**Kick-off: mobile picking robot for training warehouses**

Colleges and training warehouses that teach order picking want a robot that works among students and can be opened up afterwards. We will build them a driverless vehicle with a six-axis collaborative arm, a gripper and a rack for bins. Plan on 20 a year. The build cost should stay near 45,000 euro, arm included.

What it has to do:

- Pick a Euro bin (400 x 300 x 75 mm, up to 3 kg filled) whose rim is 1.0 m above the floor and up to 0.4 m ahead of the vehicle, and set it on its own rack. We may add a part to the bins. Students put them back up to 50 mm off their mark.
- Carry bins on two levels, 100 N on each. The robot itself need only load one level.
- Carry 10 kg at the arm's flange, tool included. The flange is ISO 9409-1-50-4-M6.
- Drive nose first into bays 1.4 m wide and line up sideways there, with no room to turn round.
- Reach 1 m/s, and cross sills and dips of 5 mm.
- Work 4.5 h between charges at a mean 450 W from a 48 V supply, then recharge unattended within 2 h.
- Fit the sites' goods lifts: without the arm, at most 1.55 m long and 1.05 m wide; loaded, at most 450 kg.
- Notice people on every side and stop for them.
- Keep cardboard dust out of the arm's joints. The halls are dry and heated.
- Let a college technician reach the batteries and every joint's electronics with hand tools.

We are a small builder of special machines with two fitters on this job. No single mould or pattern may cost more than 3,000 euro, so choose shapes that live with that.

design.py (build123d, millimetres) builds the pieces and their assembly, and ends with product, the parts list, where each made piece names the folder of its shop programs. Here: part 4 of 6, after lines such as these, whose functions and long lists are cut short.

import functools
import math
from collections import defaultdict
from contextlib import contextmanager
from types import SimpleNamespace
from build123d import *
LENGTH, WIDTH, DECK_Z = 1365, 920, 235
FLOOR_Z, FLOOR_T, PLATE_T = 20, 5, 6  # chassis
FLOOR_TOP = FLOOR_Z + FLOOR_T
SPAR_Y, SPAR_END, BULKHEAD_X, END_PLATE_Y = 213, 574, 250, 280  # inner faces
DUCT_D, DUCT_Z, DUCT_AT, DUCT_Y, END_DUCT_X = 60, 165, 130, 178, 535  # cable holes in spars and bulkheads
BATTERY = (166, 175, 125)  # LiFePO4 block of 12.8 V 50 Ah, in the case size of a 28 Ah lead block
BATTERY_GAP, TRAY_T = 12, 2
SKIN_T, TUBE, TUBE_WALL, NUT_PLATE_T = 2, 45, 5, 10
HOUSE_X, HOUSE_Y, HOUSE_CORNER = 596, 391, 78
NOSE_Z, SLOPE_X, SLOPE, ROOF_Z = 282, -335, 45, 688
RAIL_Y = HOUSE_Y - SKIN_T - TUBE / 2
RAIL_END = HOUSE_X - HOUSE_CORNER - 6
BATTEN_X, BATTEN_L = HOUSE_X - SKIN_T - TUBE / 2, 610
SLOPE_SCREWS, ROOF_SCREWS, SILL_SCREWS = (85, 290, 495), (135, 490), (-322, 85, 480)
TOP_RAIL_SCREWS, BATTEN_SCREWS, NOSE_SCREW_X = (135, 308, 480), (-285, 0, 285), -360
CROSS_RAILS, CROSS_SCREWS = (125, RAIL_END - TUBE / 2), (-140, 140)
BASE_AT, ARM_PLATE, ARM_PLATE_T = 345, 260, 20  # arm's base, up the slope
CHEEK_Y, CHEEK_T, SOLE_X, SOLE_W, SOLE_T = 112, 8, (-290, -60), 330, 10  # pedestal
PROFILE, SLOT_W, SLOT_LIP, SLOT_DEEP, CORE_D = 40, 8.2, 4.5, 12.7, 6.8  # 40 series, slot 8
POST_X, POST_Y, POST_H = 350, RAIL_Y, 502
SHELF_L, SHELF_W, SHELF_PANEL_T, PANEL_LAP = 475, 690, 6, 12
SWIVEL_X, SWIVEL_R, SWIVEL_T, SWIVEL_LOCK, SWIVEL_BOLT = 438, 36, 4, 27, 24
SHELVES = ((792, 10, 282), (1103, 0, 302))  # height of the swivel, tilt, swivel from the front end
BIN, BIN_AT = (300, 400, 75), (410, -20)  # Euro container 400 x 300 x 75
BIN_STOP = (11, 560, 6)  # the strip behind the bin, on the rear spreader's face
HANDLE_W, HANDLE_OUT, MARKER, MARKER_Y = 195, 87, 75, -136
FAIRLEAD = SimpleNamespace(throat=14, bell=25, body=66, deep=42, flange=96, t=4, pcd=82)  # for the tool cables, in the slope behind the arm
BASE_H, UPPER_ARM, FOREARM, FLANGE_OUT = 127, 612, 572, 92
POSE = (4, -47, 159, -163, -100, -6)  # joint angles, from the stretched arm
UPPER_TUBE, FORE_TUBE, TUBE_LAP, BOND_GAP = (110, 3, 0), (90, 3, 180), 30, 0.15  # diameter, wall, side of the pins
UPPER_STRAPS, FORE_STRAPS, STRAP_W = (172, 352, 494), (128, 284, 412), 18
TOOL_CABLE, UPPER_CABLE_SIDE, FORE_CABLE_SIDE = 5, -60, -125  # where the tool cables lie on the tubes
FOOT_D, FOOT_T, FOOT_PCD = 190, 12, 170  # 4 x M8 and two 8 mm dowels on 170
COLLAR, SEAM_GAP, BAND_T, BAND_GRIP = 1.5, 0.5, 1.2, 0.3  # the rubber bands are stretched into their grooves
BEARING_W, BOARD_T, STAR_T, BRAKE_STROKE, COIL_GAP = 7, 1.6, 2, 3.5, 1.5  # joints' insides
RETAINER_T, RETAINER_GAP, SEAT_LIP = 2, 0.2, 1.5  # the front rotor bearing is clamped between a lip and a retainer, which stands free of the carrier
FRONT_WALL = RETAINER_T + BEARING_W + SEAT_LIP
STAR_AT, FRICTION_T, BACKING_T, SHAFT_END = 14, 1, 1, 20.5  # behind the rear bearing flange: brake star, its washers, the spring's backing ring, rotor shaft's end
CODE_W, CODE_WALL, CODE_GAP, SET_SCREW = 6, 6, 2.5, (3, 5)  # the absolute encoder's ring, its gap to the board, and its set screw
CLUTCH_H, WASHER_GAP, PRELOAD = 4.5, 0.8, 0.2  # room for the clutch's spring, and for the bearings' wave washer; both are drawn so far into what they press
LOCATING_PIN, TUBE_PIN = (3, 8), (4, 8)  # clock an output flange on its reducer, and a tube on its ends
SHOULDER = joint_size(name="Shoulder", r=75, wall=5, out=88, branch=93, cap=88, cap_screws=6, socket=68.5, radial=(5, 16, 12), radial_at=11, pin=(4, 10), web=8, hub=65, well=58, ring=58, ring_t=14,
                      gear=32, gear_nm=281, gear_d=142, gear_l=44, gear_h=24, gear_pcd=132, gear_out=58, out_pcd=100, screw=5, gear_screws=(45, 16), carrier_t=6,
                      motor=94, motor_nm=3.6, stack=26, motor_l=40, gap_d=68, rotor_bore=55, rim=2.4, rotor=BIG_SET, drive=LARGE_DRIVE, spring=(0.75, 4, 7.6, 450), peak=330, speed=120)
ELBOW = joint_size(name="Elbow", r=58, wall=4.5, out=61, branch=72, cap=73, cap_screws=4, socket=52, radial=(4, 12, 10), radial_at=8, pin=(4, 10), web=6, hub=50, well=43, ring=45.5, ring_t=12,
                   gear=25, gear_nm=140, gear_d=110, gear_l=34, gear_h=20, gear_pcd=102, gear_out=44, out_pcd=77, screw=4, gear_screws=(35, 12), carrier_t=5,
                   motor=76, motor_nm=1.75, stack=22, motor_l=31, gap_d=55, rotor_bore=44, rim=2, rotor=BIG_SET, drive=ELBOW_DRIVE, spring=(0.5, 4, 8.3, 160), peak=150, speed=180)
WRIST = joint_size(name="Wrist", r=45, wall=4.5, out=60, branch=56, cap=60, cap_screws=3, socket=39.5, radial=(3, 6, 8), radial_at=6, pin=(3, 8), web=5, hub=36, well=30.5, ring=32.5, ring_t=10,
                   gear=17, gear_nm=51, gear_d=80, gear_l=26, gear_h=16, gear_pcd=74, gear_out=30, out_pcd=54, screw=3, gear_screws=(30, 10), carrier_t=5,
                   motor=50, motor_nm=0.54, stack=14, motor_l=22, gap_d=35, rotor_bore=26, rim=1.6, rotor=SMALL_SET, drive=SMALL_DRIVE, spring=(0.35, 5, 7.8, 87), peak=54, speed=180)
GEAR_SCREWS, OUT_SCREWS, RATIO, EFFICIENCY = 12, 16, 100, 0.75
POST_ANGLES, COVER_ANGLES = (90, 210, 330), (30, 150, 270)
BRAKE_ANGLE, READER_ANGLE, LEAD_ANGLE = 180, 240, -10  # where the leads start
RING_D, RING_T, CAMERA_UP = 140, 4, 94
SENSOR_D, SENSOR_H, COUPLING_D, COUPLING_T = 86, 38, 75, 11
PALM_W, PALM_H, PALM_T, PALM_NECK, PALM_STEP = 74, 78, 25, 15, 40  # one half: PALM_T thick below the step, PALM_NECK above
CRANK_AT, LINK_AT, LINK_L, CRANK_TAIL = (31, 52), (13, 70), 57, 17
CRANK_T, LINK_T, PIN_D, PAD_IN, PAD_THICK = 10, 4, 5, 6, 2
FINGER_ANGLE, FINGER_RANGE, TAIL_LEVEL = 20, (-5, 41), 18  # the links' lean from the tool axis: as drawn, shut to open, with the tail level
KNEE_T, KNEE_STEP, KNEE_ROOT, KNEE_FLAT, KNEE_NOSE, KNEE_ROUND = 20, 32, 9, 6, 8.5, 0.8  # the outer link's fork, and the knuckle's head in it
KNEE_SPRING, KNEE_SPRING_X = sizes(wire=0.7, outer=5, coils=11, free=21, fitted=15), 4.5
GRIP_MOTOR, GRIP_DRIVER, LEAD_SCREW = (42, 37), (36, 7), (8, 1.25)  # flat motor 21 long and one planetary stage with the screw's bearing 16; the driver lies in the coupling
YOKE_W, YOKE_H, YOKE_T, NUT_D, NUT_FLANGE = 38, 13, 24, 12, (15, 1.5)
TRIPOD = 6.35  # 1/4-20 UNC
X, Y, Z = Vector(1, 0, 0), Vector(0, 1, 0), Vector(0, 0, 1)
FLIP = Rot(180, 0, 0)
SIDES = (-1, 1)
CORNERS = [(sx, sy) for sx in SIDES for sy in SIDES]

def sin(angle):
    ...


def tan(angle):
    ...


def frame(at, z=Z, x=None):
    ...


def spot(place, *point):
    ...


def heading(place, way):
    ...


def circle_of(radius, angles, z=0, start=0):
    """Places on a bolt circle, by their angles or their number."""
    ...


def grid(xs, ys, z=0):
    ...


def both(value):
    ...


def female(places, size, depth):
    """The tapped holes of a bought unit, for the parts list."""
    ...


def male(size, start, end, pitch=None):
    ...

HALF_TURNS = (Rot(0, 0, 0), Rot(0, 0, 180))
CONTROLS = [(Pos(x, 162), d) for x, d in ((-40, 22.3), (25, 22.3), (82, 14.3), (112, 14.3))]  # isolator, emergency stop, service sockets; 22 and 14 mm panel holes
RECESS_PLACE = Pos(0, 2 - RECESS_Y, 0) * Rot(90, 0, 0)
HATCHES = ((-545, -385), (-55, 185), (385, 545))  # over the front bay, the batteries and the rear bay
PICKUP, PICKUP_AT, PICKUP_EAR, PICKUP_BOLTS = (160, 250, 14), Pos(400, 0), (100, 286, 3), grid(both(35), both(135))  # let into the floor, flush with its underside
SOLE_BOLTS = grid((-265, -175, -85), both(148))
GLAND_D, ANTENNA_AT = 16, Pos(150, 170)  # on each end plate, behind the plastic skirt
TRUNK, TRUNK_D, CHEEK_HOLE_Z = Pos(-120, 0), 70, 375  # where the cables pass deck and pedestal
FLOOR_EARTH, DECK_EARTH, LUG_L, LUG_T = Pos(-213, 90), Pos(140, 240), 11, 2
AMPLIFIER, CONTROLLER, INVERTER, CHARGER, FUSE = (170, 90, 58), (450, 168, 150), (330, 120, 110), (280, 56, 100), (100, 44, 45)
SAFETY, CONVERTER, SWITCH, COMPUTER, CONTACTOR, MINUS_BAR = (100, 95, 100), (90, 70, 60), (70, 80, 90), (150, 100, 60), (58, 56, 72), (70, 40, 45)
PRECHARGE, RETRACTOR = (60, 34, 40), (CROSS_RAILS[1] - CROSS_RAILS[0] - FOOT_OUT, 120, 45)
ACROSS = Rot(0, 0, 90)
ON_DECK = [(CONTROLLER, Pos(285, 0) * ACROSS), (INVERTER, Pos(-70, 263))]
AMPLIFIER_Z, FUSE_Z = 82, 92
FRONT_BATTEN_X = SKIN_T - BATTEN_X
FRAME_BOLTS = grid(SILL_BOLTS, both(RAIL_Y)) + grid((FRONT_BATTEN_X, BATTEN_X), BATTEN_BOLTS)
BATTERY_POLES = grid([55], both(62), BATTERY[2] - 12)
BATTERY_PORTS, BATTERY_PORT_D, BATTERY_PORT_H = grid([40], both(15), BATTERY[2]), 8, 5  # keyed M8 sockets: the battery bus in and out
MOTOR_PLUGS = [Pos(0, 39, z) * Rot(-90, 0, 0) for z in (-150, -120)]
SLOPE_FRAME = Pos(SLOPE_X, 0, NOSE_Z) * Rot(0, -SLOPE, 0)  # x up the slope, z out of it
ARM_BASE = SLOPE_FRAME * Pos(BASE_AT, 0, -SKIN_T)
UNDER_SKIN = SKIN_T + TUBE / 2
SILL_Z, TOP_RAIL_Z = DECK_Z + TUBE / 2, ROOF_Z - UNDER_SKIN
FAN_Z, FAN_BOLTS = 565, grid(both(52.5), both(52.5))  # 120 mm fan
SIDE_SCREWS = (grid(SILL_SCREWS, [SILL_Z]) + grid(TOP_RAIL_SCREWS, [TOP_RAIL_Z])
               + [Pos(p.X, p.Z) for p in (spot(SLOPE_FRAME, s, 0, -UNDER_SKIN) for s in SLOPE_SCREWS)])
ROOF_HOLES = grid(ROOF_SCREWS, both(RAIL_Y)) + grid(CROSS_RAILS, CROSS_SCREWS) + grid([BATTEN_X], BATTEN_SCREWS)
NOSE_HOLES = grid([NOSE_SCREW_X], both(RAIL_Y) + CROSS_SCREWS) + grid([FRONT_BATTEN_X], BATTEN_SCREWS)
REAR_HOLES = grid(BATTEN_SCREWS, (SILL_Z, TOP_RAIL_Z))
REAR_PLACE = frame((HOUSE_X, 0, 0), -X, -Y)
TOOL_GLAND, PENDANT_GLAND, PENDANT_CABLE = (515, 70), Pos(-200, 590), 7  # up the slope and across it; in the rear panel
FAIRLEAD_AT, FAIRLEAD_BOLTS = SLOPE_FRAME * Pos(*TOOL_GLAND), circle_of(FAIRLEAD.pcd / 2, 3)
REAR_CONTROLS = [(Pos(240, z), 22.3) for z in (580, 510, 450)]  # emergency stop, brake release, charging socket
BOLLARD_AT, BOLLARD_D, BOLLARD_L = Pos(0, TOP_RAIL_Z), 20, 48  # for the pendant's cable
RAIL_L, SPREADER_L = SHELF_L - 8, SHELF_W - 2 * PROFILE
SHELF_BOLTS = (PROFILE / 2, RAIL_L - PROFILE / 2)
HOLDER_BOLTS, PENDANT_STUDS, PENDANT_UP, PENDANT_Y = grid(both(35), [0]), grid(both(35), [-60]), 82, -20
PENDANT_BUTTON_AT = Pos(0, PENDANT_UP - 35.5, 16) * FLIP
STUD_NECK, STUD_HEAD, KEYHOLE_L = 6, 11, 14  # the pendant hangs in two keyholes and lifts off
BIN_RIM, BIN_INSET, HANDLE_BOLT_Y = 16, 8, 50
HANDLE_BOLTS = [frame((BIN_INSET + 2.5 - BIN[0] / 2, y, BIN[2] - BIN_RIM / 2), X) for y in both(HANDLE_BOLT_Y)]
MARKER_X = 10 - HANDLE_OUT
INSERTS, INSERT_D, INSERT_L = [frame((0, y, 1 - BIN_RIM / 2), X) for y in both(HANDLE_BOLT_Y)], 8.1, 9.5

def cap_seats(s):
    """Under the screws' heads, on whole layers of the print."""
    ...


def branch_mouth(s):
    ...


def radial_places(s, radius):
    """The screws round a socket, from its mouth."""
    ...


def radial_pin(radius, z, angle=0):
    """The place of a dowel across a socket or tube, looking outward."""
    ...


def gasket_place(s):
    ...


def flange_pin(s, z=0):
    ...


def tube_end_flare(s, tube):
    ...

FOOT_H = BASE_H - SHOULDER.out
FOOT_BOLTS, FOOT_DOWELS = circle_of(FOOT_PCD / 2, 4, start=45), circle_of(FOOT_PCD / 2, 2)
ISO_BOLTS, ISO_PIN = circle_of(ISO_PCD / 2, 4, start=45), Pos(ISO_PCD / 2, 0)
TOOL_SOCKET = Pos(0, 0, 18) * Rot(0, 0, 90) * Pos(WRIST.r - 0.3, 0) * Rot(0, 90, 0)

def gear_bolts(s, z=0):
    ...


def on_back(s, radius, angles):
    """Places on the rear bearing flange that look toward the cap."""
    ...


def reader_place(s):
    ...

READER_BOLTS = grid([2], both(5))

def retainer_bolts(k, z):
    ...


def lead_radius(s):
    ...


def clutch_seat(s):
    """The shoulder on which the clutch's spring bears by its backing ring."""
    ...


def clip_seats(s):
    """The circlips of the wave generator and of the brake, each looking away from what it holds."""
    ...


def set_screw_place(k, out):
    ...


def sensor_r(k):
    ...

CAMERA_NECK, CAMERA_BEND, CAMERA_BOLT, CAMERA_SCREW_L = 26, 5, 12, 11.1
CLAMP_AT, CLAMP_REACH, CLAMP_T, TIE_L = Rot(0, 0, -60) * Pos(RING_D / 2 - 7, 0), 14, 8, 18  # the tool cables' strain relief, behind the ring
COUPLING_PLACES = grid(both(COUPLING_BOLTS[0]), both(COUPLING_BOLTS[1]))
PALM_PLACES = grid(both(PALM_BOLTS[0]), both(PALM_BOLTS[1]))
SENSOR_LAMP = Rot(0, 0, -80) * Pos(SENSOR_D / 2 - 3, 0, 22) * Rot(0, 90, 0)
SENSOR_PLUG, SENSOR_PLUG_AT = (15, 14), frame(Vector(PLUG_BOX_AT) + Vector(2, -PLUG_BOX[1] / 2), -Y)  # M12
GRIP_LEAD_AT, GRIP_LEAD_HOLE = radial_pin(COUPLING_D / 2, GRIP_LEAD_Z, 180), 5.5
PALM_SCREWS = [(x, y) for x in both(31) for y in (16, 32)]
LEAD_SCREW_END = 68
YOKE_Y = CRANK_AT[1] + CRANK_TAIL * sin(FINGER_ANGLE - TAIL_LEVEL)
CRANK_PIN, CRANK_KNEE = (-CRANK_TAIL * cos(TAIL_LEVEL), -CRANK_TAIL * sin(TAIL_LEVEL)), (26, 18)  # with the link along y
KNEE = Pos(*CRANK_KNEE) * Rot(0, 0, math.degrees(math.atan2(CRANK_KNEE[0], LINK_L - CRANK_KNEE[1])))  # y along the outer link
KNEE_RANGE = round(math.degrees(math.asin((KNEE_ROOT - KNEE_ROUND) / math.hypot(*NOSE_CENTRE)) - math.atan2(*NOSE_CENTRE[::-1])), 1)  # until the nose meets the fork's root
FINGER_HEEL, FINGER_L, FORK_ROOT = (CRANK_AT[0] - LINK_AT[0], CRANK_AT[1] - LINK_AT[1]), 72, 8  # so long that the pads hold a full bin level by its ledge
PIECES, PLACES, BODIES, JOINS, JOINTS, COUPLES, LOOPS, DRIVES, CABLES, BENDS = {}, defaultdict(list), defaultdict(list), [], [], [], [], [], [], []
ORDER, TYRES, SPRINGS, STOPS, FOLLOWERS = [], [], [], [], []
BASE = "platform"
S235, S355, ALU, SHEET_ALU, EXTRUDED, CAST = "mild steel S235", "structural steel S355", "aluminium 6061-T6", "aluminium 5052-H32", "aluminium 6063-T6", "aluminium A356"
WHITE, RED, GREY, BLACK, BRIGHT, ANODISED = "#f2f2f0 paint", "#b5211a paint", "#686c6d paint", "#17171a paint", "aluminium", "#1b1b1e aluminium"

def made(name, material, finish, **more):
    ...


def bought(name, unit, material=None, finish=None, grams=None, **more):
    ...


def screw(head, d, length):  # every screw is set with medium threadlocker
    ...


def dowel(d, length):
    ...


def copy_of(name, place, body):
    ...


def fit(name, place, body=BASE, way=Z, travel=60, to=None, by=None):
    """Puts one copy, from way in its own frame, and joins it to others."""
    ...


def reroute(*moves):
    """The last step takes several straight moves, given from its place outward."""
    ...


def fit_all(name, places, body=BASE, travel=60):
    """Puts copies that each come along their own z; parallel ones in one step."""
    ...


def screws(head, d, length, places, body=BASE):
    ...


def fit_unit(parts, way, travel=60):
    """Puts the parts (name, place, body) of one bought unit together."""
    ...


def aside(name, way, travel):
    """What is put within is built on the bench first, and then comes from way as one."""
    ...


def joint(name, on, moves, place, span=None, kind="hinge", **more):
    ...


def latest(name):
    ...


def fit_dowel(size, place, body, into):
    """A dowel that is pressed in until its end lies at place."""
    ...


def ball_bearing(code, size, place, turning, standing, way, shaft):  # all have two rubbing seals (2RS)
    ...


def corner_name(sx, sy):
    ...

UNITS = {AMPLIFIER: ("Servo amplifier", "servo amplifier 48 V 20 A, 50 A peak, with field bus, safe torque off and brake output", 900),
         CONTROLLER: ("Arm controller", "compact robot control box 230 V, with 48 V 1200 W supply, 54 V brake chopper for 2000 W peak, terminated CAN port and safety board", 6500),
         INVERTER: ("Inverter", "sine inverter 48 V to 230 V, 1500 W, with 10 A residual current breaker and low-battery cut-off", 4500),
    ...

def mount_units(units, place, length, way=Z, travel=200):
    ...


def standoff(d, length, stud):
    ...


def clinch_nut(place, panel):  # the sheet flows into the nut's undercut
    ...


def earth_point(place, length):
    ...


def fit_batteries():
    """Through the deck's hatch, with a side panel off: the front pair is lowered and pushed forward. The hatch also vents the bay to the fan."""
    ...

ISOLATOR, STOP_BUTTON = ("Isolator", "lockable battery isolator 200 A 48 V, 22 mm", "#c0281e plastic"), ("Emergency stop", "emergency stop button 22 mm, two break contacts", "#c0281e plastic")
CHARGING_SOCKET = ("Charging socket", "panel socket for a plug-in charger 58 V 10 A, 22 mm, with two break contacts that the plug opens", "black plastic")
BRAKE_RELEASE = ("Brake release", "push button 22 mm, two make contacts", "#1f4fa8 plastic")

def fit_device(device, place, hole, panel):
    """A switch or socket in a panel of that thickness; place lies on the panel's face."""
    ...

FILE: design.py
# ---------------------------------------------------------------- pedestal (MAG welded), frame (TIG welded) and panels
def build_housing():
    deck = Pos(0, 0, DECK_Z)
    with aside("pedestal", Z, 50):
        sole = fit(made("Pedestal sole", S235, BLACK), deck)
        cheeks = [fit(made("Pedestal cheek", S235, BLACK), Pos(0, y, 0) * Rot(90, 0, 0), way=Y, to=sole, by="weld") for y in (-CHEEK_Y, CHEEK_Y + CHEEK_T)]
        fit(made("Arm plate", S235, WHITE), ARM_BASE * Pos(0, 0, -ARM_PLATE_T), to=cheeks, by="weld")
    screws("Cap", 10, 25, [deck * p * Pos(0, 0, SOLE_T) for p in SOLE_BOLTS])
    mount_units(ON_DECK, deck, 12, travel=400)
    earth_point(deck * DECK_EARTH, 12)
    tube = lambda name: made(name, EXTRUDED, BRIGHT)
    with aside("frame", Z, 480):
        sills, tops = [], []
        for y in both(RAIL_Y):
            with aside(f"side frame {len(sills) + 1}", Y, 60):
                sills.append(fit(tube("Sill"), Pos(0, y, SILL_Z)))
                upright = fit(tube("Upright"), Pos(RAIL_END - TUBE / 2, y, 0) * Rot(0, -90, 0), way=X, to=sills[-1], by="weld")
                tops.append(fit(tube("Top rail"), Pos(0, y, TOP_RAIL_Z), to=upright, by="weld"))
                fit(tube("Rafter"), SLOPE_FRAME * Pos(0, y, -UNDER_SKIN), way=Y, to=[sills[-1], tops[-1]], by="weld")
            if y < 0:
                rails = [fit(tube("Cross rail"), Pos(x, 0, z) * ACROSS, way=X) for x, z in ((NOSE_SCREW_X, SILL_Z), *[(x, TOP_RAIL_Z) for x in CROSS_RAILS])]
        JOINS.extend([rail, side, "weld"] for rail, sides in zip(rails, (sills, tops, tops)) for side in sides)
        mount_units([(RETRACTOR, FLIP)], Pos(sum(CROSS_RAILS) / 2, TOOL_GLAND[1], TOP_RAIL_Z - TUBE / 2), 8)
    for y, rail in zip(both(RAIL_Y), tops):
        fit(made("Nut plate", S235, "zinc steel"), Pos(0, y, TOP_RAIL_Z + TUBE / 2 - TUBE_WALL - NUT_PLATE_T), way=X, travel=260, to=rail, by="glue")
    fit_all(tube("Batten"), [Pos(x, 0, SILL_Z) * ACROSS for x in (FRONT_BATTEN_X, BATTEN_X)])
    for side in SIDES:  # reached through the open sides
        bolts = [copy_of(screw("Cap", 8, 16), deck * p * Pos(0, 0, TUBE_WALL), BASE) for p in FRAME_BOLTS if p.position.Y == side * RAIL_Y]
        ORDER.append({"put": bolts, "path": [[0, 0, 70], [0, side * 80, 0]]})
    fit_all(screw("Cap", 8, 16), [deck * p * Pos(0, 0, TUBE_WALL) for p in FRAME_BOLTS if abs(p.position.Y) < RAIL_Y])
    outside = REAR_PLACE * Rot(0, 180, 0)
    with aside("rear panel", X, 80):
        fit(made("Rear panel", SHEET_ALU, WHITE), REAR_PLACE)
        fit(tube("Batten"), Pos(BATTEN_X, 0, TOP_RAIL_Z) * ACROSS, way=Y)
        fan = bought("Fan", "fan 120 x 25, 24 V 4 W, with M4 inserts", "PBT-GF30", "black plastic", 160, threads=female([p * FLIP for p in FAN_BOLTS], 4, 12))
        fit(fan, REAR_PLACE * Pos(0, FAN_Z, SKIN_T))
        screws("Button", 4, 10, [outside * Pos(0, FAN_Z) * p for p in FAN_BOLTS])
        screws("Button", 5, 10, [outside * p for p in REAR_HOLES if p.position.Y > SILL_Z and p.position.X])
        fit(bought("Bollard", "cable bollard 20 x 48, with M5 stud", "PA6-GF30 and steel", "black plastic", 25, threads=male(5, 0, -10)), outside * BOLLARD_AT, travel=15)
        for (at, d), device in zip(REAR_CONTROLS, (STOP_BUTTON, BRAKE_RELEASE, CHARGING_SOCKET)):
            fit_device(device, REAR_PLACE * at * Rot(0, 180, 0), d, SKIN_T)
        gland, unit = REAR_PLACE * PENDANT_GLAND, "cable gland M16 x 1.5 with cord grip and lock nut"
        fit(bought("Cable gland", unit, "PA6", "black plastic", threads=male(GLAND_D, 0, -8)), gland * FLIP, travel=15)
        fit(bought("Gland nut", unit, "PA6", "black plastic", threads=female([Pos(0, 0, 5)], GLAND_D, 5)), gland * Pos(0, 0, SKIN_T), travel=15)
    screws("Button", 5, 10, [outside * p for p in REAR_HOLES if p.position.Y == SILL_Z])
    fit(made("Nose cover", SHEET_ALU, WHITE), Pos(0, 0, NOSE_Z - SKIN_T))
    screws("Button", 5, 10, [p * Pos(0, 0, NOSE_Z) for p in NOSE_HOLES])
    with aside("roof", Z, 60):
        roof = fit(made("Roof", SHEET_ALU, WHITE), Pos(0, 0, ROOF_Z - SKIN_T))
        for place in FAIRLEAD_BOLTS:
            clinch_nut(FAIRLEAD_AT * place * Pos(0, 0, -SKIN_T) * FLIP, roof)
    fit(made("Fairlead", "acetal (POM)", "#f2f2f0 plastic"), FAIRLEAD_AT)
    screws("Button", 4, 10, [FAIRLEAD_AT * p * Pos(0, 0, FAIRLEAD.t) for p in FAIRLEAD_BOLTS])
    screws("Button", 5, 10, [p * Pos(0, 0, ROOF_Z) for p in ROOF_HOLES] + [SLOPE_FRAME * p for p in grid(SLOPE_SCREWS, both(RAIL_Y))])
    fit_batteries()
    for side in SIDES:
        panel = Pos(0, side * (HOUSE_Y - SKIN_T / 2) + SKIN_T / 2, 0) * Rot(90, 0, 0)
        fit(made("Side panel", SHEET_ALU, WHITE), panel, way=Z * -side)
        screws("Button", 5, 10, [panel * p * (FLIP if side > 0 else Pos(0, 0, SKIN_T)) for p in SIDE_SCREWS])


# ---------------------------------------------------------------- rack
def slot_nut(place, travel):
    nut = bought("Slot nut", "slot nut M8 for slot 8", "steel", "zinc steel", 12, threads=female([Pos(0, 0, -SLOT_LIP)], 8, 6.8))
    fit(nut, place, way=X, travel=travel)


def end_cap(cells, place, profile):
    fit(bought(f"End cap 40x{40 * cells}", f"profile end cap 40 x {40 * cells}", "TPE", "black plastic", 7 * cells), place, travel=15, to=profile, by="press")


def build_shelf(at, front, pendant):
    """at: the middle of the swivels, x along the shelf to the rear."""
    start, side_y = 4 - front, (SHELF_W - PROFILE) / 2
    spreaders, holder = [at * frame((start + x, 0, 0), Y, X) for x in SHELF_BOLTS], at * frame((start + RAIL_L, PENDANT_Y, 0), X, Y)
    middle, spreader = at * Pos(start + RAIL_L / 2, 0, 0), made("Shelf spreader", EXTRUDED, BRIGHT)
    fit(spreader, spreaders[0])
    fit(made("Shelf panel", "ABS", "#8f8d8a plastic"), middle * Pos(0, 0, -SLOT_W / 2), way=X)
    fit(spreader, spreaders[1], way=X)
    for turn in HALF_TURNS:
        strip = bought("Wedge strip", "panel wedge strip 2.6 x 8, with a barb for slot 8", "TPE", "#8f8d8a plastic")
        fit(strip, middle * turn * Pos(RAIL_L / 2 - PROFILE, 0, SHELF_PANEL_T / 2), way=-X, travel=10)
    for place in HOLDER_BOLTS * pendant:
        slot_nut(holder * place, SHELF_W)
    screws("Button", 8, 25, [spreader * turn * Pos(0, 0, SPREADER_L / 2 + SLOT_LIP) for spreader in spreaders for turn in (Rot(0, 0, 0), FLIP)])
    for side in SIDES:  # a rail slides over the heads, which are then drawn tight through its holes
        rail = at * frame((start, side * side_y, 0), X, Y * side)
        copy = fit(made("Shelf rail", EXTRUDED, BRIGHT), rail, travel=SHELF_L)
        for x in (0, -SWIVEL_LOCK):
            slot_nut(at * frame((x, side * SHELF_W / 2, 0), Y * side, -X), SHELF_L)
        end_cap(1, rail * FLIP, copy)
        end_cap(1, rail * Pos(0, 0, RAIL_L), copy)
    if pendant:
        fit(made("Pendant holder", SHEET_ALU, BRIGHT), holder)
        screws("Button", 8, 16, [holder * p * Pos(0, 0, SWIVEL_T) for p in HOLDER_BOLTS])


def hang_pendant():
    unit, place = "teach pendant, 12 inch touch screen with emergency stop and two hanging studs, 12 V", PLACES["Pendant holder"][0] * Pos(0, 0, SWIVEL_T)
    case, *_ = fit_unit([(bought("Teach pendant", unit, "PP", "#8fa9b8 plastic", 1200), place, BASE), (bought("Pendant screen", unit, "glass", "black plastic", 300), place, BASE),
                         (bought("Pendant button", unit, "PA6", "black plastic"), place * PENDANT_BUTTON_AT, BASE)], Z)
    reroute(heading(place, Y * KEYHOLE_L), heading(place, Z * 60))
    JOINS.append([case, latest("Pendant holder"), "rests"])

def build_rack():
    for side in SIDES:
        foot = Pos(POST_X, side * POST_Y, ROOF_Z)
        post = fit(made("Post", EXTRUDED, BRIGHT), foot)
        for turn in HALF_TURNS:
            corner, unit = foot * turn * Pos(PROFILE, 0, 0), "angle bracket 40 x 40 with cover cap"
            slot_nut(corner * frame((0, 0, 20), X, Z), POST_H)
            fit(bought("Angle bracket", unit, "zinc", "#9a9ea2 paint", 70), corner, way=X + Z)
            screws("Button", 8, 20, [corner * Pos(20, 0, 4)])
            screws("Button", 8, 16, [corner * frame((4, 0, 20), X)])
            fit(bought("Bracket cap", unit, "PA6-GF30", "black plastic", 7), corner, way=X + Z, travel=20)
        for z, _, _ in SHELVES:
            bolts = [frame((POST_X + PROFILE, side * POST_Y, z + up), X, Z) for up in both(SWIVEL_BOLT)]
            for bolt in bolts:
                slot_nut(bolt, POST_H)
            fit(made("Swivel bracket", SHEET_ALU, BRIGHT), frame((SWIVEL_X, side * SHELF_W / 2, z), Y * side, X), way=X)
            screws("Button", 8, 16, [bolt * Pos(0, 0, SWIVEL_T) for bolt in bolts])
        end_cap(2, foot * Pos(0, 0, POST_H), post)
    for k, (z, tilt, front) in enumerate(SHELVES):
        at = Pos(SWIVEL_X, 0, z) * Rot(0, -tilt, 0)
        with aside(f"shelf {k + 1}", heading(at, X), 400):
            build_shelf(at, front, pendant=k == 0)
        for side in SIDES:
            face, unit = at * frame((0, side * (SHELF_W / 2 + SWIVEL_T), 0), Y * side, X), "three-lobe clamping knob 50, M8 x 15"
            screws("Button", 8, 16, [face * Pos(-SWIVEL_LOCK, 0, 0)])
            knob = face * Rot(0, 0, -50 * side)
            fit_unit([(bought("Clamping knob", unit, "PA6-GF30", "#b4b6b8 plastic", 35, threads=male(8, 0, -15)), knob, BASE),
                      (bought("Knob cap", unit, "PA6", "#c0281e plastic", 1), knob, BASE)], Z, 30)
    hang_pendant()
    floor = Pos(*BIN_AT, SHELVES[1][0] - SLOT_W / 2 + SHELF_PANEL_T)
    fit(made("Bin stop", "ABS", "#8f8d8a plastic"), floor * frame((BIN[0] / 2 + 1 + BIN_STOP[2], -BIN_AT[1], SLOT_W / 2), -X, Z), travel=30, to="Shelf spreader-4", by="glue")
    with aside("bin", Z, 60):
        fit(bought("Bin", "Euro container 400 x 300 x 75", "PP", "#d3200f plastic", 650, prop=True), floor, to="Shelf panel-2", by="rests")
        ledge = floor * Pos(-BIN[0] / 2, 0, BIN[2] - 1)
        with aside("bin handle", -X, 60):
            handle = fit(made("Bin handle", "PETG", "black plastic"), ledge)
            insert = bought("Threaded insert", "heat-set insert M6 x 9.5", "brass", "brass", threads=female([Pos(0, 0, INSERT_L)], 6, INSERT_L))
            for place in INSERTS:
                fit(insert, ledge * place * Pos(0, 0, -INSERT_L), travel=15, to=handle, by="press")  # melted in, and held by its knurl
        screws("Button", 6, 20, [floor * p for p in HANDLE_BOLTS])
        fit(made("Marker", SHEET_ALU, BLACK), ledge * frame((MARKER_X, MARKER_Y, MARKER / 2 - BIN_RIM + 2), -X, Y), to=handle, by="glue")


# ---------------------------------------------------------------- arm
def close_housing(s, at, body):
    fit(made(f"{s.name} cap gasket", "foam", "black rubber"), at * gasket_place(s), body, way=-Z)
    fit(made(f"{s.name} cap", "ASA", "#a8231c plastic"), at, body, way=-Z)
    fit_all(screw("Cap", 3, 12), [at * p for p in cap_seats(s)], body)


def close_socket(s, mouth, body, housing, finish="grey"):
    """The dowel and the radial screws that hold what is in a socket, and the band over them."""
    under_band = s.branch_r - BAND_T - 0.3
    fit_dowel(s.pin, mouth * radial_pin(under_band, -s.radial_at), body, housing)
    screws("Flat", s.radial[0], s.radial[2], [mouth * p for p in radial_places(s, under_band)], body)
    band = made(f"{s.name} {finish} band", "rubber NBR", "black rubber" if finish == "black" else "#686c6d plastic", folder=f"{s.name.lower()}_band")
    fit(band, mouth * Pos(0, 0, -s.band_w), body, way="opened")  # it waits on the housing, and is then stretched over the screws


def fit_circlip(k, place, body, shaft):
    clip = bought(f"Circlip {k.nose}", f"shaft circlip DIN 471 {k.nose} x {k.clip.t}, groove {k.clip.groove} x {k.clip.slot}", "spring steel", "blackened steel", flexible=True)
    fit(clip, place, body, travel=15, to=shaft, by="snap")


def build_clutch(s, seat, rotor, shaft):
    """The brake's star between two friction washers that turn with the shaft; a wave spring, pressed by some 3 mm, holds the pack against a circlip."""
    k, (t, turns, free, newtons) = s.rotor, s.spring
    unit = f"crest-to-crest wave spring {k.clutch_d} x {k.nose + 1}, {turns} turns of {t}, free height {free}, {newtons} N at {CLUTCH_H}"
    spring = bought(f"{s.name} clutch spring", unit, "spring steel", "blackened steel", flexible=True)
    backing = bought(f"{k.name} backing ring", f"shim ring DIN 988 {k.nose} x {k.backing} x {BACKING_T}", "spring steel", "bright steel")
    washer = bought(f"{k.name} friction washer", f"steel-backed friction washer {k.clutch_d} x {k.nose} x {FRICTION_T}, bore with two flats", "steel and friction lining", "#6b5a48 plastic", round(k.clutch_d ** 2 / 400))
    star_at = seat * Pos(0, 0, s.back - STAR_AT - STAR_T)
    fit(backing, seat * Pos(0, 0, clutch_seat(s)) * FLIP, rotor)
    fit(spring, seat * Pos(0, 0, clutch_seat(s) - BACKING_T) * FLIP, rotor)
    inner = fit(washer, star_at * Pos(0, 0, STAR_T), rotor, -Z)
    star = fit(made(f"{k.name} brake star", "stainless steel 304", "steel"), star_at, rotor + " star", -Z)
    fit(washer, star_at * Pos(0, 0, -FRICTION_T), rotor, -Z)
    joint(rotor + " clutch", rotor, rotor + " star", star_at, holds_by=[inner, star])
    fit_circlip(k, seat * clip_seats(s)[1], rotor, shaft)


def close_joint(name, s, at, link):
    """Board and cap go on the standing arm. The board is plugged while it is held outside the housing, and then turned onto its posts, which stows the leads."""
    k, seat = s.rotor, at * Pos(0, 0, s.seat)
    with aside(name + " board", -heading(at, Z), 40):
        board_at = seat * Pos(0, 0, s.board_z) * FLIP
        board = fit(made(f"{s.drive.name} drive board", "FR4", "green"), board_at, link)
        sensor = bought("Angle sensor", "magnetic angle sensor MA730, 14 bit, 3.3 V", "epoxy", "black plastic")
        fit(sensor, board_at * Pos(0, sensor_r(k), 0) * FLIP, link, travel=10, to=board, by="solder")
    screws("Cap", 3, 6, [seat * p * Pos(0, 0, s.drive.standoff + BOARD_T) for p in on_back(s, k.post_r, POST_ANGLES)], link)
    close_housing(s, at, link)


def build_joint(name, s, at, link, output, turn):
    """The housing at `at` belongs to link; the output flange, turned about the axis to suit its socket, to output."""
    k, rotor, seat = s.rotor, name + " rotor", at * Pos(0, 0, s.seat)
    flange_at, axis = turn * Pos(0, 0, s.out), heading(at, Z)
    housing = fit(made(f"{s.name} housing", CAST, GREY), at, link)
    motor = f"frameless torque motor {s.motor} x {s.stack}, bore {s.rotor_bore}, 48 V, {s.motor_nm} N m continuous"
    bearing = (*k.bearing, BEARING_W)
    with aside(name + " motor", axis, 170):
        carrier = fit(made(f"{s.name} motor carrier", ALU, BRIGHT), seat, link)
        stator, _ = fit_unit([(bought(f"{s.name} stator", motor, "laminated silicon steel", "steel"), seat, link),
                              (bought(f"{s.name} windings", motor, "copper, potted", "copper", round(s.motor ** 2 * s.motor_l / 1250)), seat, link)], -Z)
        JOINS.append([stator, carrier, "glue"])
        with aside(rotor, -axis, 110):
            shaft = fit(made(f"{s.name} rotor shaft", "alloy steel 42CrMo4", "bright steel"), seat, rotor)
            magnets = fit(bought(f"{s.name} magnet rotor", motor, "steel ring with neodymium magnets", "nickel"), seat, rotor, -Z, to=shaft, by="glue")
            ball_bearing(k.code, bearing, seat * Pos(0, 0, s.back + 2), rotor, link, -Z, shaft)
        ball_bearing(k.code, bearing, seat * Pos(0, 0, SEAT_LIP - FRONT_WALL), rotor, link, Z, shaft)
        fit(made(f"{k.name} bearing retainer", "stainless steel 304", "steel"), seat * Pos(0, 0, -RETAINER_T), link)
        screws("Flat", 2.5, 10, [seat * p for p in retainer_bolts(k, 0)], link)
        fit(made(f"{s.name} rotor spacer", "free-cutting steel 11SMnPb30", "bright steel"), seat * Pos(0, 0, -RETAINER_T), rotor)
        washer = bought(f"{k.name} wave washer", f"bearing preload wave washer for a {k.bearing[1]} mm bore, 0.3 thick, free height 2, 50 N", "spring steel", "steel", flexible=True)
        fit(washer, seat * Pos(0, 0, s.back + 2 - WASHER_GAP), link, -Z)  # the rear outer ring slides in its seat, and this preloads the pair
        cover = fit(made(f"{s.name} bearing flange", ALU, BRIGHT), seat, link, -Z)
        screws("Cap", 2.5, 12, [seat * p for p in on_back(s, s.motor / 2 + 3, COVER_ANGLES)], link)
        sleeve = bought(f"{s.drive.name} lead bush", f"rubber grommet sleeve for a {s.drive.lead_hole} mm hole", "silicone", "black rubber")
        fit(sleeve, seat * on_back(s, lead_radius(s), [LEAD_ANGLE])[0], link, travel=15, to=cover, by="press")
        disc = bought(f"{k.name} motor encoder ring", f"incremental encoder ring {k.code_ring}, bore {k.bearing[0]}, 4096 lines, with distance-coded index marks", "steel", "black plastic")
        fit(disc, seat * Pos(0, 0, s.back - 7), rotor, -Z, to=shaft, by="glue")
        fit(bought("Motor encoder reader", "incremental encoder read head with index, 3.3 V", "PBT-GF30", "black plastic", 2), seat * reader_place(s), link)
        screws("Cap", 2, 6, [seat * reader_place(s) * p * Pos(0, 0, 2) for p in READER_BOLTS], link)
        coil, unit = seat * on_back(s, k.brake_r, [BRAKE_ANGLE])[0], "tubular pull solenoid 12 x 12, 48 V 2 W, spring-out brake pin"
        brake = fit_unit([(bought("Brake solenoid", unit, "steel and copper", "zinc steel", 8, threads=male(3, 0, -5)), coil, link),
                          (bought("Brake pin", unit, "hardened steel", "bright steel", 1), coil * Pos(0, 0, 2), name + " brake")], Z)
        joint(name + " brake", link, name + " brake", coil, [0, BRAKE_STROKE], "slide", holds_by=brake)  # drawn pulled in; without current it springs between the star's arms
        build_clutch(s, seat, rotor, shaft)
        bush = bought(f"{k.name} shaft bush", f"polymer sleeve bearing {k.tube[0]} x {k.bore} x 8", "acetal (POM)", "#d9cf9c plastic", 1)
        fit(bush, seat * Pos(0, 0, s.back - SHAFT_END), rotor, -Z, to=shaft, by="press")
        fit_all(standoff(3, s.drive.standoff, 6), [seat * p for p in on_back(s, k.post_r, POST_ANGLES)], link)
    gear, steel = f"strain wave reducer, high-torque hat unit {s.gear}, {RATIO} to 1, {s.gear_nm} N m mean, with crossed roller bearing", ("alloy steel", "bright steel")
    out_holes = female(circle_of(s.out_pcd / 2, OUT_SCREWS, s.gear_l), s.screw, 2.4 * s.screw)
    flex, _, spline, cam = fit_unit([(bought(f"{s.name} flexspline", gear, *steel), seat, link), (bought(f"{s.name} crossed roller ring", gear, *steel), seat, link),
                                (bought(f"{s.name} circular spline", gear, *steel, threads=out_holes), turn * Pos(0, 0, s.seat), output),
                                (bought(f"{s.name} wave generator", gear, *steel), seat, rotor)], Z, 80)
    fit_circlip(k, seat * clip_seats(s)[0], rotor, shaft)
    fit_dowel(LOCATING_PIN, flange_at * flange_pin(s, LOCATING_PIN[1] / 2 - s.web), output, spline)
    screws("Cap", s.screw, s.gear_screws[0], [seat * p for p in gear_bolts(s, 3 + s.gear_h)], link)
    seal = bought(f"{s.name} joint seal", f"thin-section lip seal {2 * s.hub} x {s.gear_d} x {s.web - 3}", "rubber NBR", "black rubber")
    fit(seal, at * Pos(0, 0, s.out - s.web + 1), link, to=housing, by="press")
    with aside(name + " output", axis, 170):  # the shaft's bond cures in the joint, where the rotor's bush centres its far end
        flange = fit(made(f"{s.name} output flange", ALU, BRIGHT), flange_at, output)
        fit(made(f"{s.name} output shaft", "stainless steel 304", "steel"), turn * Pos(0, 0, s.seat + s.code_z), output, -Z, to=flange, by="glue")
        lip = bought(f"{k.name} rotor seal", "slim rotary shaft seal {} x {} x {}, steel-reinforced, one lip".format(*k.seal), "rubber NBR", "black rubber")
        fit(lip, flange_at * Pos(0, 0, -s.web), output, -Z, s.gear_l - s.code_z + 10, to=flange, by="press")
        liner = bought(f"{k.name} harness bush", f"rubber grommet sleeve for a {k.tube[0] - 2 * k.tube[1]:g} mm hole", "silicone", "black rubber")
        fit(liner, flange_at * Pos(0, 0, s.spigot_h), output, travel=10, to=flange, by="press")
    screws("Cap", s.screw, s.gear_screws[1], [flange_at * p for p in circle_of(s.out_pcd / 2, OUT_SCREWS)], output)
    code_at, unit = seat * Pos(0, 0, s.code_z), f"absolute magnetic encoder ring {k.tube[0] + 2 * CODE_WALL} on a hub with M{SET_SCREW[0]} thread, bore {k.tube[0]}"
    fit(bought(f"{k.name} absolute encoder ring", unit, "steel", "blackened steel", threads=female([set_screw_place(k, CODE_WALL)], SET_SCREW[0], CODE_WALL)), code_at, output, -Z)
    screws("Set", *SET_SCREW, [code_at * set_screw_place(k, SET_SCREW[1])], output)
    joint(rotor, link, rotor, at)
    carried = name in AXES[:2]  # these two housings turn about their own outputs
    COUPLES.append({"follows": rotor, "drive": name, "ratio": (RATIO + 1) * (-1 if name == "elbow" else 1), "between": [cam, flex if carried else spline], "unit": True})
    rated = math.floor(min(s.gear_nm, s.motor_nm * (RATIO + 1) * EFFICIENCY))
    DRIVES.append({"joint": name, "by": [stator, magnets], "rated": rated, "peak": s.peak, "speed": s.speed, "brake": True})
    return housing


def arm_frames(angles):
    """The frames of the housings J1 to J6 (z to the output, x along the branch), of the forearm's elbow and of the tool flange."""
    normal = heading(ARM_BASE, Z)
    side = (-Y).rotate(Axis((0, 0, 0), normal), angles[0])
    upper, fore, wrist = (normal.rotate(Axis((0, 0, 0), side), sum(angles[1:k])) for k in (2, 3, 4))
    tool = side.rotate(Axis((0, 0, 0), wrist), angles[4])
    j1 = ARM_BASE.position + normal * BASE_H
    j2 = j1 + side * (SHOULDER.branch + SHOULDER.out)
    j3 = j2 + upper * UPPER_ARM
    elbow = j3 - side * (ELBOW.out + ELBOW.branch)
    j4 = elbow + fore * FOREARM
    j5 = j4 + side * (WRIST.out + WRIST.branch)
    j6 = j5 + wrist * (WRIST.out + WRIST.branch)
    return (frame(j1, -normal, side), frame(j2, -side, upper), frame(j3, -side, -upper), frame(j4, side, -fore), frame(j5, wrist, -side), frame(j6, tool, -wrist),
            frame(elbow, side, fore), frame(j6, tool, wrist.rotate(Axis((0, 0, 0), tool), angles[5])))


J1, J2, J3, J4, J5, J6, FORE_ELBOW, TOOL_AXIS = arm_frames(POSE)
TOOL = TOOL_AXIS * Pos(0, 0, FLANGE_OUT)
UPPER_STRAPS_AT, FORE_STRAPS_AT = ([root * frame((along - STRAP_W / 2, 0, 0), X, Z) * Rot(0, 0, side) for along in straps]
                                   for root, straps, side in ((J2, UPPER_STRAPS, UPPER_CABLE_SIDE), (FORE_ELBOW, FORE_STRAPS, FORE_CABLE_SIDE)))
AXES = ("base", "shoulder", "elbow", "wrist 1", "wrist 2", "wrist 3")
LINKS = (BASE, "shoulder link", "upper arm", "forearm", "wrist 1 link", "wrist 2 link", "hand")
HOUSINGS = list(zip((SHOULDER, SHOULDER, ELBOW, WRIST, WRIST, WRIST), (J1, J2, J3, J4, J5, J6), (LINKS[1], LINKS[2], *LINKS[2:6])))  # size, frame, link


def clocked(at, socket):
    """A housing's frame, turned about its axis to match the socket that takes its output."""
    return frame(at.position, heading(at, Z), heading(socket, X))


def build_tube(name, tube, link, housing, start, straps, end):
    """A tube with its two ends, pinned while the glue is wet; start and end are (size, socket's mouth)."""
    with aside(name, heading(start[1], Z), 40):
        first = start[1] * Pos(0, 0, tube_end_flare(start[0], tube))
        pipe = fit(made(name, EXTRUDED, "#d9dadc aluminium"), first, link)
        for s, mouth in (start, end):
            sleeve = fit(made(f"{name} {s.name.lower()} end", ALU, "#d9dadc aluminium"), mouth * FLIP, link, travel=TUBE_LAP + 5, to=pipe, by="glue")
            fit_dowel(TUBE_PIN, mouth * radial_pin(tube[0] / 2 - 0.1, tube_end_flare(s, tube) + TUBE_LAP / 2, tube[2]), link, sleeve)
    close_socket(*start, link, housing, "black")
    strap = bought(f"{name} strap", f"hook and loop cable strap {STRAP_W} wide, for a {tube[0]} mm tube", "fabric", "black fabric", 8)
    for place in straps:
        fit(strap, place, link, way="wound", to=pipe, by="tie")  # it closes on itself by hook and loop


def build_arm():
    big, mid, small = SHOULDER, ELBOW, WRIST
    for k, (name, at) in enumerate(zip(AXES, (J1, J2, J3, J4, J5, J6))):
        limit = 168 if name == "elbow" else 360  # the elbow's drive turns 360 too, but at 169 the wrist meets the shoulder
        joint(name, LINKS[k], LINKS[k + 1], at * FLIP if k < 3 else at, [-limit - POSE[k], limit - POSE[k]])
    for place in FOOT_DOWELS:
        fit(dowel(8, 24), ARM_BASE * place * Pos(0, 0, -14), travel=30, to="Arm plate-1", by="press")
    foot = fit(made("Arm foot", ALU, "#d9dadc aluminium"), ARM_BASE)
    screws("Cap", 8, 30, [ARM_BASE * p * Pos(0, 0, FOOT_T) for p in FOOT_BOLTS])
    mouth = ARM_BASE * Pos(0, 0, FOOT_H)
    with aside("base joint", heading(mouth, Z), 40):
        base = build_joint("base", big, J1, LINKS[1], BASE, clocked(J1, mouth))
    close_socket(big, mouth, BASE, foot, "black")
    mouth = J1 * branch_mouth(big)
    with aside("shoulder joint", heading(mouth, Z), 40):
        shoulder = build_joint("shoulder", big, J2, LINKS[2], LINKS[1], clocked(J2, mouth))
    close_socket(big, mouth, LINKS[1], base)
    top = J3 * branch_mouth(mid)
    close_joint("base", *HOUSINGS[0])
    build_tube("Upper arm tube", UPPER_TUBE, LINKS[2], shoulder, (big, J2 * branch_mouth(big)), UPPER_STRAPS_AT, (mid, top))
    mouth = FORE_ELBOW * Pos(0, 0, mid.branch)
    with aside("elbow joint", -heading(top, Z), 40):
        elbow = build_joint("elbow", mid, J3, LINKS[2], LINKS[3], clocked(J3, mouth))
    close_socket(mid, top, LINKS[2], elbow, "black")
    close_joint("shoulder", *HOUSINGS[1])
    bend = fit(made("Forearm elbow", CAST, GREY), FORE_ELBOW, LINKS[3], -Z, 30)
    close_socket(mid, mouth, LINKS[3], bend)
    build_tube("Forearm tube", FORE_TUBE, LINKS[3], bend, (mid, FORE_ELBOW * branch_mouth(mid)), FORE_STRAPS_AT, (small, J4 * branch_mouth(small)))
    close_joint("elbow", *HOUSINGS[2])
    close_housing(mid, FORE_ELBOW, LINKS[3])
    outputs = (clocked(J4, J5 * branch_mouth(small)), clocked(J5, J6 * branch_mouth(small)), TOOL_AXIS)
    for k, at, turn in zip((3, 4, 5), (J4, J5, J6), outputs):
        with aside(AXES[k] + " joint", -heading(at, X), 25):
            wrist = build_joint(AXES[k], small, at, LINKS[k], LINKS[k + 1], turn)
        close_socket(small, at * branch_mouth(small), LINKS[k], wrist, "black" if k == 3 else "grey")
        close_joint(AXES[k], *HOUSINGS[k])
    flange = TOOL_AXIS * Pos(0, 0, small.out)
    fit(made("Tool flange", ALU, "#d9dadc aluminium"), flange, "hand", travel=25)
    fit_dowel(small.pin, flange * FLIP * radial_pin(small.r - 0.6, -small.radial_at), "hand", latest("Tool flange"))
    screws("Flat", 3, 10, [flange * FLIP * p for p in radial_places(small, small.r - 0.6)], "hand")
    fit(bought("Tool socket", "M8 panel socket, 8 poles, M6 stud", "brass", "nickel", 6, threads=male(6, 0, -8)), flange * TOOL_SOCKET, "hand", travel=15)


# ---------------------------------------------------------------- camera, force sensor and gripper
SENSOR_AT = TOOL * Pos(0, 0, RING_T)
CAMERA_AT = TOOL * frame((CAMERA_UP, 0, RING_T + CAMERA_BEND + CAMERA_BOLT + 2), X, Z)
COUPLING_AT = SENSOR_AT * Pos(0, 0, SENSOR_H)
PALM = COUPLING_AT * Pos(0, 0, COUPLING_T) * Rot(90, 0, 0)
GRIP_RANGE = [round((YOKE_Y - CRANK_AT[1] - CRANK_TAIL * sin(a - TAIL_LEVEL)) / LEAD_SCREW[1] * 360) for a in FINGER_RANGE[::-1]]  # open, shut
MIRROR = Rot(0, 180, 0)  # a finger's pieces are symmetric about their plane, so the other finger's are turned over


def build_finger(name, at, palm, knuckle):
    crank, outer, link, tip = f"{name} crank", f"{name} outer link", f"{name} links", f"{name} finger"
    lean = Rot(0, 0, -FINGER_ANGLE)
    crank_at, link_at = at * Pos(*CRANK_AT) * lean, at * Pos(*LINK_AT) * lean
    tip_at = link_at * Pos(0, LINK_L) * lean.inverse()
    joint(crank, "hand", crank, crank_at)
    knee, spring_at = crank_at * KNEE, crank_at * KNEE * frame((KNEE_SPRING_X, KNEE_FLAT, 0), Y)
    joint(name + " knee", crank, outer, knee * FLIP, [0, KNEE_RANGE])
    joint(link, "hand", link, link_at)
    joint(tip, link, tip, tip_at)
    LOOPS.append({"between": [outer, tip], "at": tuple(spot(crank_at, 0, LINK_L, 0)), "axis": tuple(heading(at, Z))})
    LOOPS.append({"between": ["yoke", crank], "type": "slot", "at": tuple(spot(crank_at, *CRANK_PIN, 0)), "axis": tuple(heading(at, Z)), "along": tuple(heading(at, X))})
    fit(dowel(PIN_D, 2 * PALM_NECK), crank_at * Pos(0, 0, -PALM_NECK), "hand", to=palm, by="press")
    with aside(outer, heading(knee, Y), 25):
        fork = fit(made("Outer link", ALU, ANODISED), knee, outer)
        spring = fit(made("Knee spring", "spring steel", "steel"), spring_at, outer, -Z, 30)
    fit_dowel((PIN_D, KNEE_T), knee * Pos(0, 0, KNEE_T / 2), outer, fork)
    SPRINGS.append({"copy": spring, "from": [crank, tuple(spring_at.position)], "to": [outer, tuple(spot(spring_at, 0, 0, KNEE_SPRING.fitted))]})
    STOPS.extend({"joint": name + " knee", "at": end, "between": [fork, knuckle]} for end in (0, KNEE_RANGE))
    FOLLOWERS.append({"joint": name + " knee", "between": [fork, knuckle], "toward": -1})
    with aside(tip, heading(at, X + Y), 30):
        finger = fit(made("Finger", ALU, ANODISED), tip_at, tip)
        fit(made("Finger pad", "rubber NBR", "#4a4a4e rubber"), tip_at * frame((-PAD_IN, FINGER_L / 2 + 2, 0), -X, Y), tip, to=finger, by="glue")
    fit(dowel(PIN_D, 2 * PALM_NECK), tip_at * Pos(*FINGER_HEEL, -PALM_NECK), tip, to=finger, by="press")
    pins = [fit(dowel(PIN_D, 40), link_at * Pos(0, y, -20), link) for y in (0, LINK_L)]
    for z, way in ((PALM_NECK + 0.3, Z), (-PALM_NECK - 0.3 - LINK_T, -Z)):
        fit(made("Finger link", SHEET_ALU, ANODISED), link_at * Pos(0, 0, z), link, way, 20, to=pins, by="press")


def build_hand():
    tool = heading(TOOL, Z)
    fit(dowel(6, 14), TOOL * ISO_PIN * Pos(0, 0, -6), "hand", travel=20)  # in the flange's H7 hole, shut in by the sensor
    with aside("camera", tool, 20):
        fit(made("Camera mount", SHEET_ALU, ANODISED), TOOL, "hand")
        unit = "stereo depth camera 175 x 30 x 33, USB 5 V 2 W, with 6 m active optical USB 3 lead in a PUR drag-chain sheath"
        fit_unit([(bought("Camera", unit, "aluminium", "#e4e4e6 aluminium", 140, threads=female([FLIP], TRIPOD, 9)), CAMERA_AT, "hand"),
                  (bought("Camera face", unit, "glass", "black plastic", 20), CAMERA_AT, "hand")], Z)
        bolt = bought("Camera screw", "button head screw 1/4-20 x 7/16", "steel", "blackened steel", threads=male(TRIPOD, 0, -CAMERA_SCREW_L))
        fit(bolt, CAMERA_AT * Pos(0, 0, -RING_T) * FLIP, "hand", travel=20)
        fit(bought("Cable clamp", "strain relief clamp for two 5 mm cables", "PA6", "black plastic", 2), TOOL * CLAMP_AT, "hand", -Z, 20)
        screws("Button", 4, 12, [TOOL * CLAMP_AT * Pos(0, 0, -CLAMP_T) * FLIP], "hand")
    unit, sensor_holes = "six-axis force and torque sensor 300 N, 24 V 2 W", female([Pos(0, 0, SENSOR_H) * p for p in COUPLING_PLACES], 4, 9)
    fit_unit([(bought("Force sensor", unit, "aluminium", BLACK, 280, threads=sensor_holes), SENSOR_AT, "hand"),
              (bought("Status lamp", unit, "PC", "#3f7dff plastic"), SENSOR_AT * SENSOR_LAMP, "hand"),
              (bought("Sensor plug", unit, "brass", "nickel", 10), SENSOR_AT * SENSOR_PLUG_AT, "hand")], Z, 20)
    fit_all(screw("Cap", 6, 20), [SENSOR_AT * p * Pos(0, 0, 8) for p in ISO_BOLTS], "hand")
    motor_at = PALM * frame((0, 0, 0), Y, X)
    joint("grip", "hand", "lead screw", motor_at, GRIP_RANGE)
    joint("yoke", "hand", "yoke", motor_at, kind="slide")
    with aside("gripper", tool, 20):
        back = fit(made("Rear palm half", ALU, ANODISED), PALM * MIRROR, "hand")
        with aside("grip drive", heading(PALM, Z), 30):
            unit = "flat brushless servo gear motor 42 mm, 24 V 60 W, 5 to 1, 0.5 N m at 900 rpm and 1.2 N m peak, with RS-485 driver and M8 lead screw"
            motor = fit_unit([(bought("Grip motor", unit, "steel and copper", "steel", 230), motor_at, "hand"),
                              (bought("Lead screw", unit, "stainless steel", "bright steel", 15, threads=male(8, LEAD_SCREW_END, GRIP_MOTOR[1] + 1)), motor_at, "lead screw")], Z)
            with aside("yoke", heading(PALM, Y), 35):
                yoke = fit(made("Yoke", "alloy steel 42CrMo4", "bright steel"), PALM * Pos(0, YOKE_Y), "yoke")
                nut = fit(made("Lead nut", "phosphor bronze", "bronze"), PALM * frame((0, YOKE_Y + YOKE_H / 2, 0), Y, X), "yoke", travel=20, to=yoke, by="press")
            for name, at in (("upper", PALM), ("lower", PALM * MIRROR)):
                crank_at = at * Pos(*CRANK_AT) * Rot(0, 0, -FINGER_ANGLE)
                with aside(name + " crank", heading(at, X), 20):
                    crank = fit(made("Finger crank", ALU, ANODISED), crank_at * Pos(0, 0, -CRANK_T / 2), name + " crank")
                    pin = bought("Crank pin", f"hardened dowel pin ISO 8734 {PIN_D} x {YOKE_T}", "hardened steel", "bright steel")
                    fit(pin, crank_at * Pos(*CRANK_PIN, -YOKE_T / 2), name + " crank", to=crank, by="press")
        front = fit(made("Front palm half", ALU, ANODISED), PALM, "hand")
        screws("Cap", 4, 25, [PALM * Pos(x, y, PALM_T - 5) for x, y in PALM_SCREWS], "hand")
        fit(made("Palm pad", "rubber NBR", "#8a8a8c rubber"), PALM * frame((0, PALM_H, 0), Y, X), "hand", travel=15, to=front, by="glue")
        build_finger("upper", PALM, [back, front], "Finger crank-1")
        build_finger("lower", PALM * MIRROR, [back, front], "Finger crank-2")
        coupling = fit(made("Gripper coupling", ALU, ANODISED), COUPLING_AT, "hand", -Z)
        sleeve = bought("Gripper lead bush", f"rubber grommet sleeve for a {GRIP_LEAD_HOLE} mm hole", "silicone", "black rubber")
        fit(sleeve, COUPLING_AT * GRIP_LEAD_AT, "hand", travel=22, to=coupling, by="press")
        screws("Flat", 4, 16, [COUPLING_AT * p * Pos(0, 0, 0.3) * FLIP for p in PALM_PLACES], "hand")
    screws("Cap", 4, 16, [COUPLING_AT * p * Pos(0, 0, COUPLING_T) for p in COUPLING_PLACES], "hand")
    COUPLES.append({"follows": "yoke", "drive": "grip", "ratio": -LEAD_SCREW[1] / 360, "between": [nut, motor[1]]})
    DRIVES.append({"joint": "grip", "by": motor, "rated": 0.5, "peak": 1.2, "speed": 5400, "brake": False})


RED_WIRE, BLACK_WIRE, BUS_WIRE, MOTOR_WIRE, EARTH_WIRE = "#b5211a rubber", "black rubber", "#5b6066 rubber", "#e0701c rubber", "#8fb52a rubber"
POWER_Z, SIGNAL_Z, OVER_CONTROLLER = DUCT_Z + 13, DUCT_Z + 7, DECK_Z + 245  # heights of the looms
BAY_MOUTH, FUSE_Y, LANE_Y, CROSSING_X = BULKHEAD_X + 50, SPAR_Y + PLATE_T + 28, 189, 213  # the looms keep to lanes beside the batteries' hatch, and cross before and behind it
MAIN_D, INVERTER_D, CHARGER_D, PICKUP_LEAD_D = 8.4, 6.5, 5, 12  # 25, 10 and 6 mm2, and two litz cores of 6 mm2
TRUNK_WIRE_D, WIRE_D, BUS_D, PLUG_PITCH, PLUG_UP, PLUG_IN, BUS_PLUG_Y, BUS_OFF = 3.3, 2.8, 2.5, 5, 3, 7, 12, 3  # the arm's harness: 2.5 mm2 to the elbow, then 1.5, and a bus lead
LEAD_LEVEL = 9  # the motor's leads lie so far behind the rear bearing flange
ELBOW_LOOP = ((85, 255), -102, (50, 110))  # the tool cables' loop: down the upper arm from the elbow, behind it, and along the elbow's axis
COIL_R, COIL_TURNS = 130, 5  # the pendant's 4.5 m of cable, as it hangs on its bollard


def cable(d, corners, finish=BLACK_WIRE, radius=0):
    """A cable through corners (body, point), which are rounded to a good three diameters or to the radius given."""
    ways = [(b - a).normalized() for (_, a), (_, b) in zip(corners, corners[1:])]
    through = [(*corners[0], ways[0])]
    for (body, at), before, after in zip(corners[1:], ways, ways[1:]):
        lead = (radius or 3.4 * d) * tan(before.get_angle(after) / 2)
        through += [(body, at - before * lead, before), (body, at + after * lead, after)]
    through.append((*corners[-1], ways[-1]))
    kept = [p for p, following in zip(through, through[1:]) if (p[1] - following[1]).length > 0.5] + through[-1:]
    CABLES.append({"d": d, "finish": finish, "through": [[body, tuple(at), tuple(way)] for body, at, way in kept]})


def run(body, place, *points):
    """Corners of a cable, in the frame of a piece."""
    return [(body, spot(place, *p)) for p in points]


def fixed(*points):
    return run(BASE, Pos(), *points)

def terminal(size, along=0, across=0, copy=0):
    """A point on the top of an electrical unit."""
    return spot(PLACES[UNITS[size][0]][copy], along, across, size[2])


def rise(start, z, *points):
    """Up from a terminal to the height z, and on over the points (x, y)."""
    return fixed(start, (start.X, start.Y, z), *[(x, y, z) for x, y in points])


def loom(z, start, end, *points):
    return rise(start, z, *points) + rise(end, z)[::-1]


def from_panel(k, deep, lane, z):
    """From the back of a device in the control recess, through the spar's nearest duct and forward."""
    at = spot(RECESS_PLACE * CONTROLS[k][0], lane / 2, 0, -deep)
    x = math.copysign(DUCT_AT, at.X) + lane
    return fixed(at, at + Y * 20, (x, -SPAR_Y - 35, z), (x, lane / 2 - LANE_Y, z), (-BAY_MOUTH, lane / 2 - LANE_Y, z))


def down_rear_hatch(at, y):
    """From a point in the housing, behind the arm controller and into the rear bay."""
    x = HATCHES[2][0] + 30
    return fixed(at, (x, at.Y, at.Z), (x, y, DECK_Z + 60), (x, y, SIGNAL_Z))


def up_trunk(x, y, z, high):
    return fixed(*[spot(TRUNK, x, y, level) for level in (z, high)])


def through_cheek(x, end):
    """From the trunk, through the pedestal's cheek to a terminal on the deck."""
    return rise(end, CHEEK_HOLE_Z, (TRUNK.position.X + x, CHEEK_Y + 50))[::-1]


def fuse(side, lane):
    """A terminal of the fuse box on the left or right spar."""
    return Vector(lane, side * FUSE_Y, FUSE_Z + FUSE[0] / 2)


def amplifier(sx, sy, lane):
    return Vector(sx * DUCT_AT + lane, sy * FUSE_Y, AMPLIFIER_Z + AMPLIFIER[1] / 2)


def out_by(x, y):
    """From inside the spars, out through the duct at x to the fuse box's line."""
    return (x, y), (x, math.copysign(FUSE_Y, y))


def lengthwise(y):
    """From the front bay to the rear one."""
    return [(x, y) for x in both(BAY_MOUTH)]


def wire_supply():
    inner, outer = (BATTERY[1] / 2 + p.position.Y for p in BATTERY_POLES)
    pole = lambda side, y: Vector(side * ((BATTERY[0] + BATTERY_GAP) / 2 - BATTERY_POLES[0].position.X), y, FLOOR_TOP + TRAY_T + BATTERY[2] - 4)
    for start, end in ((pole(-1, -inner), pole(-1, inner)), (pole(-1, outer), pole(1, outer)), (pole(1, inner), pole(1, -inner))):
        cable(MAIN_D, loom(POWER_Z, start, end), radius=inner)
    minus, main = lambda along, across=0: terminal(MINUS_BAR, along, across), LANE_Y - 5
    cable(MAIN_D, loom(POWER_Z, pole(1, -outer), minus(-26)))
    cable(MAIN_D, loom(POWER_Z, pole(-1, -outer), fuse(-1, -16), *out_by(-DUCT_AT - 10, -outer)), RED_WIRE)
    for lane in both(6):
        back = spot(RECESS_PLACE * CONTROLS[0][0], lane, 0, -50)
        cable(MAIN_D, fixed(back, back + Y * 20) + rise(fuse(-1, lane), POWER_Z)[::-1], RED_WIRE)
    cable(MAIN_D, loom(POWER_Z, terminal(CONTACTOR, -14), fuse(-1, 16), (BAY_MOUTH, -main), *out_by(DUCT_AT + 8, -main)), RED_WIRE)
    cable(MAIN_D, loom(POWER_Z - 30, terminal(CONTACTOR, 14), terminal(CONTACTOR, -14, copy=1)), RED_WIRE)
    cable(MAIN_D, loom(POWER_Z, terminal(CONTACTOR, 14, copy=1), fuse(1, 0), (BAY_MOUTH, main), *out_by(DUCT_AT, main)), RED_WIRE)
    for side in SIDES:
        cable(3, loom(POWER_Z - 45, terminal(PRECHARGE, 20 * side), terminal(CONTACTOR, 14 * side, 10, 1)), RED_WIRE)
    cable(4, loom(POWER_Z, terminal(CONVERTER, -30, -20), fuse(-1, 0), (-BAY_MOUTH, -main), *out_by(-DUCT_AT, -main)), RED_WIRE)
    cable(4, loom(POWER_Z, minus(-16), terminal(CONVERTER, -20, -20), (-CROSSING_X, -LANE_Y), (-BAY_MOUTH, -LANE_Y)))
    cable(CHARGER_D, loom(POWER_Z, terminal(CHARGER, -56), fuse(-1, 11), (CROSSING_X, -LANE_Y - 3), *out_by(DUCT_AT - 6, -LANE_Y - 3)), RED_WIRE)
    cable(CHARGER_D, loom(POWER_Z, terminal(CHARGER, -84), minus(-8), *[(x, -LANE_Y - 7) for x in both(CROSSING_X)[::-1]]))
    cable(PICKUP_LEAD_D, loom(SIGNAL_Z, spot(PICKUP_AT, -60, 60, FLOOR_Z + PICKUP[2]), terminal(CHARGER, 84), (BAY_MOUTH, DUCT_Y - 12), (CROSSING_X, DUCT_Y - 12)))
    ports = [spot(block * port, 0, 0, BATTERY_PORT_H) for block in PLACES["Battery"] for port in BATTERY_PORTS] + [terminal(CHARGER, -112, 15)]
    for start, end in zip(ports[1::2], ports[2::2]):  # the battery bus, from block to block and on to the charger
        cable(4, loom(SIGNAL_Z, start, end), BUS_WIRE)
    for start, points, lane, finish in ((fuse(-1, -11), out_by(8 - DUCT_AT, -80)[::-1], 8, RED_WIRE), (minus(0), [], -8, BLACK_WIRE)):
        cable(INVERTER_D, rise(start, POWER_Z, *points) + up_trunk(lane, 16, POWER_Z, CHEEK_HOLE_Z) + through_cheek(lane, terminal(INVERTER, 5 * lane - 26)), finish)
    cable(8, loom(OVER_CONTROLLER, terminal(INVERTER, 132), terminal(CONTROLLER, 180)))
    floor_lug, deck_lug = (spot(place, LUG_L, 0, LUG_T) for place in PLACES["Earth lug"])
    cable(4, loom(CHEEK_HOLE_Z, terminal(INVERTER, 99), deck_lug), EARTH_WIRE)
    cable(4, rise(floor_lug, POWER_Z) + up_trunk(0, 25, POWER_Z, CHEEK_HOLE_Z) + through_cheek(0, deck_lug), EARTH_WIRE)
    for k, (sx, sy) in enumerate(CORNERS):
        crossing = [(sx * 7 - DUCT_AT, y) for y in (FUSE_Y, -FUSE_Y)] * (sy < 0)
        cable(5, loom(POWER_Z, fuse(1, sx * (12 + 4 * sy)), amplifier(sx, sy, -51), *crossing), RED_WIRE)
        cable(5, loom(POWER_Z, minus(18 + 8 * sy, 10 * sx), amplifier(sx, sy, 51), *out_by(sx * 7 - DUCT_AT + 8, sy * 150)))
        for plug, d, z, lane, finish in zip(MOTOR_PLUGS, (5, 8), (SIGNAL_Z, POWER_Z), (7, -7), (BUS_WIRE, MOTOR_WIRE)):
            y = sy * (LANE_Y + lane)
            corners = loom(z, spot(PLACES["Wheel gear motor"][k] * plug, 0, 0, 15), amplifier(sx, sy, sx * lane), (sx * BAY_MOUTH, y), (sx * (DUCT_AT + lane), y))
            cable(d, [(corner_name(sx, sy) + " swing arm", at) for _, at in corners[:2]] + corners[2:], finish)
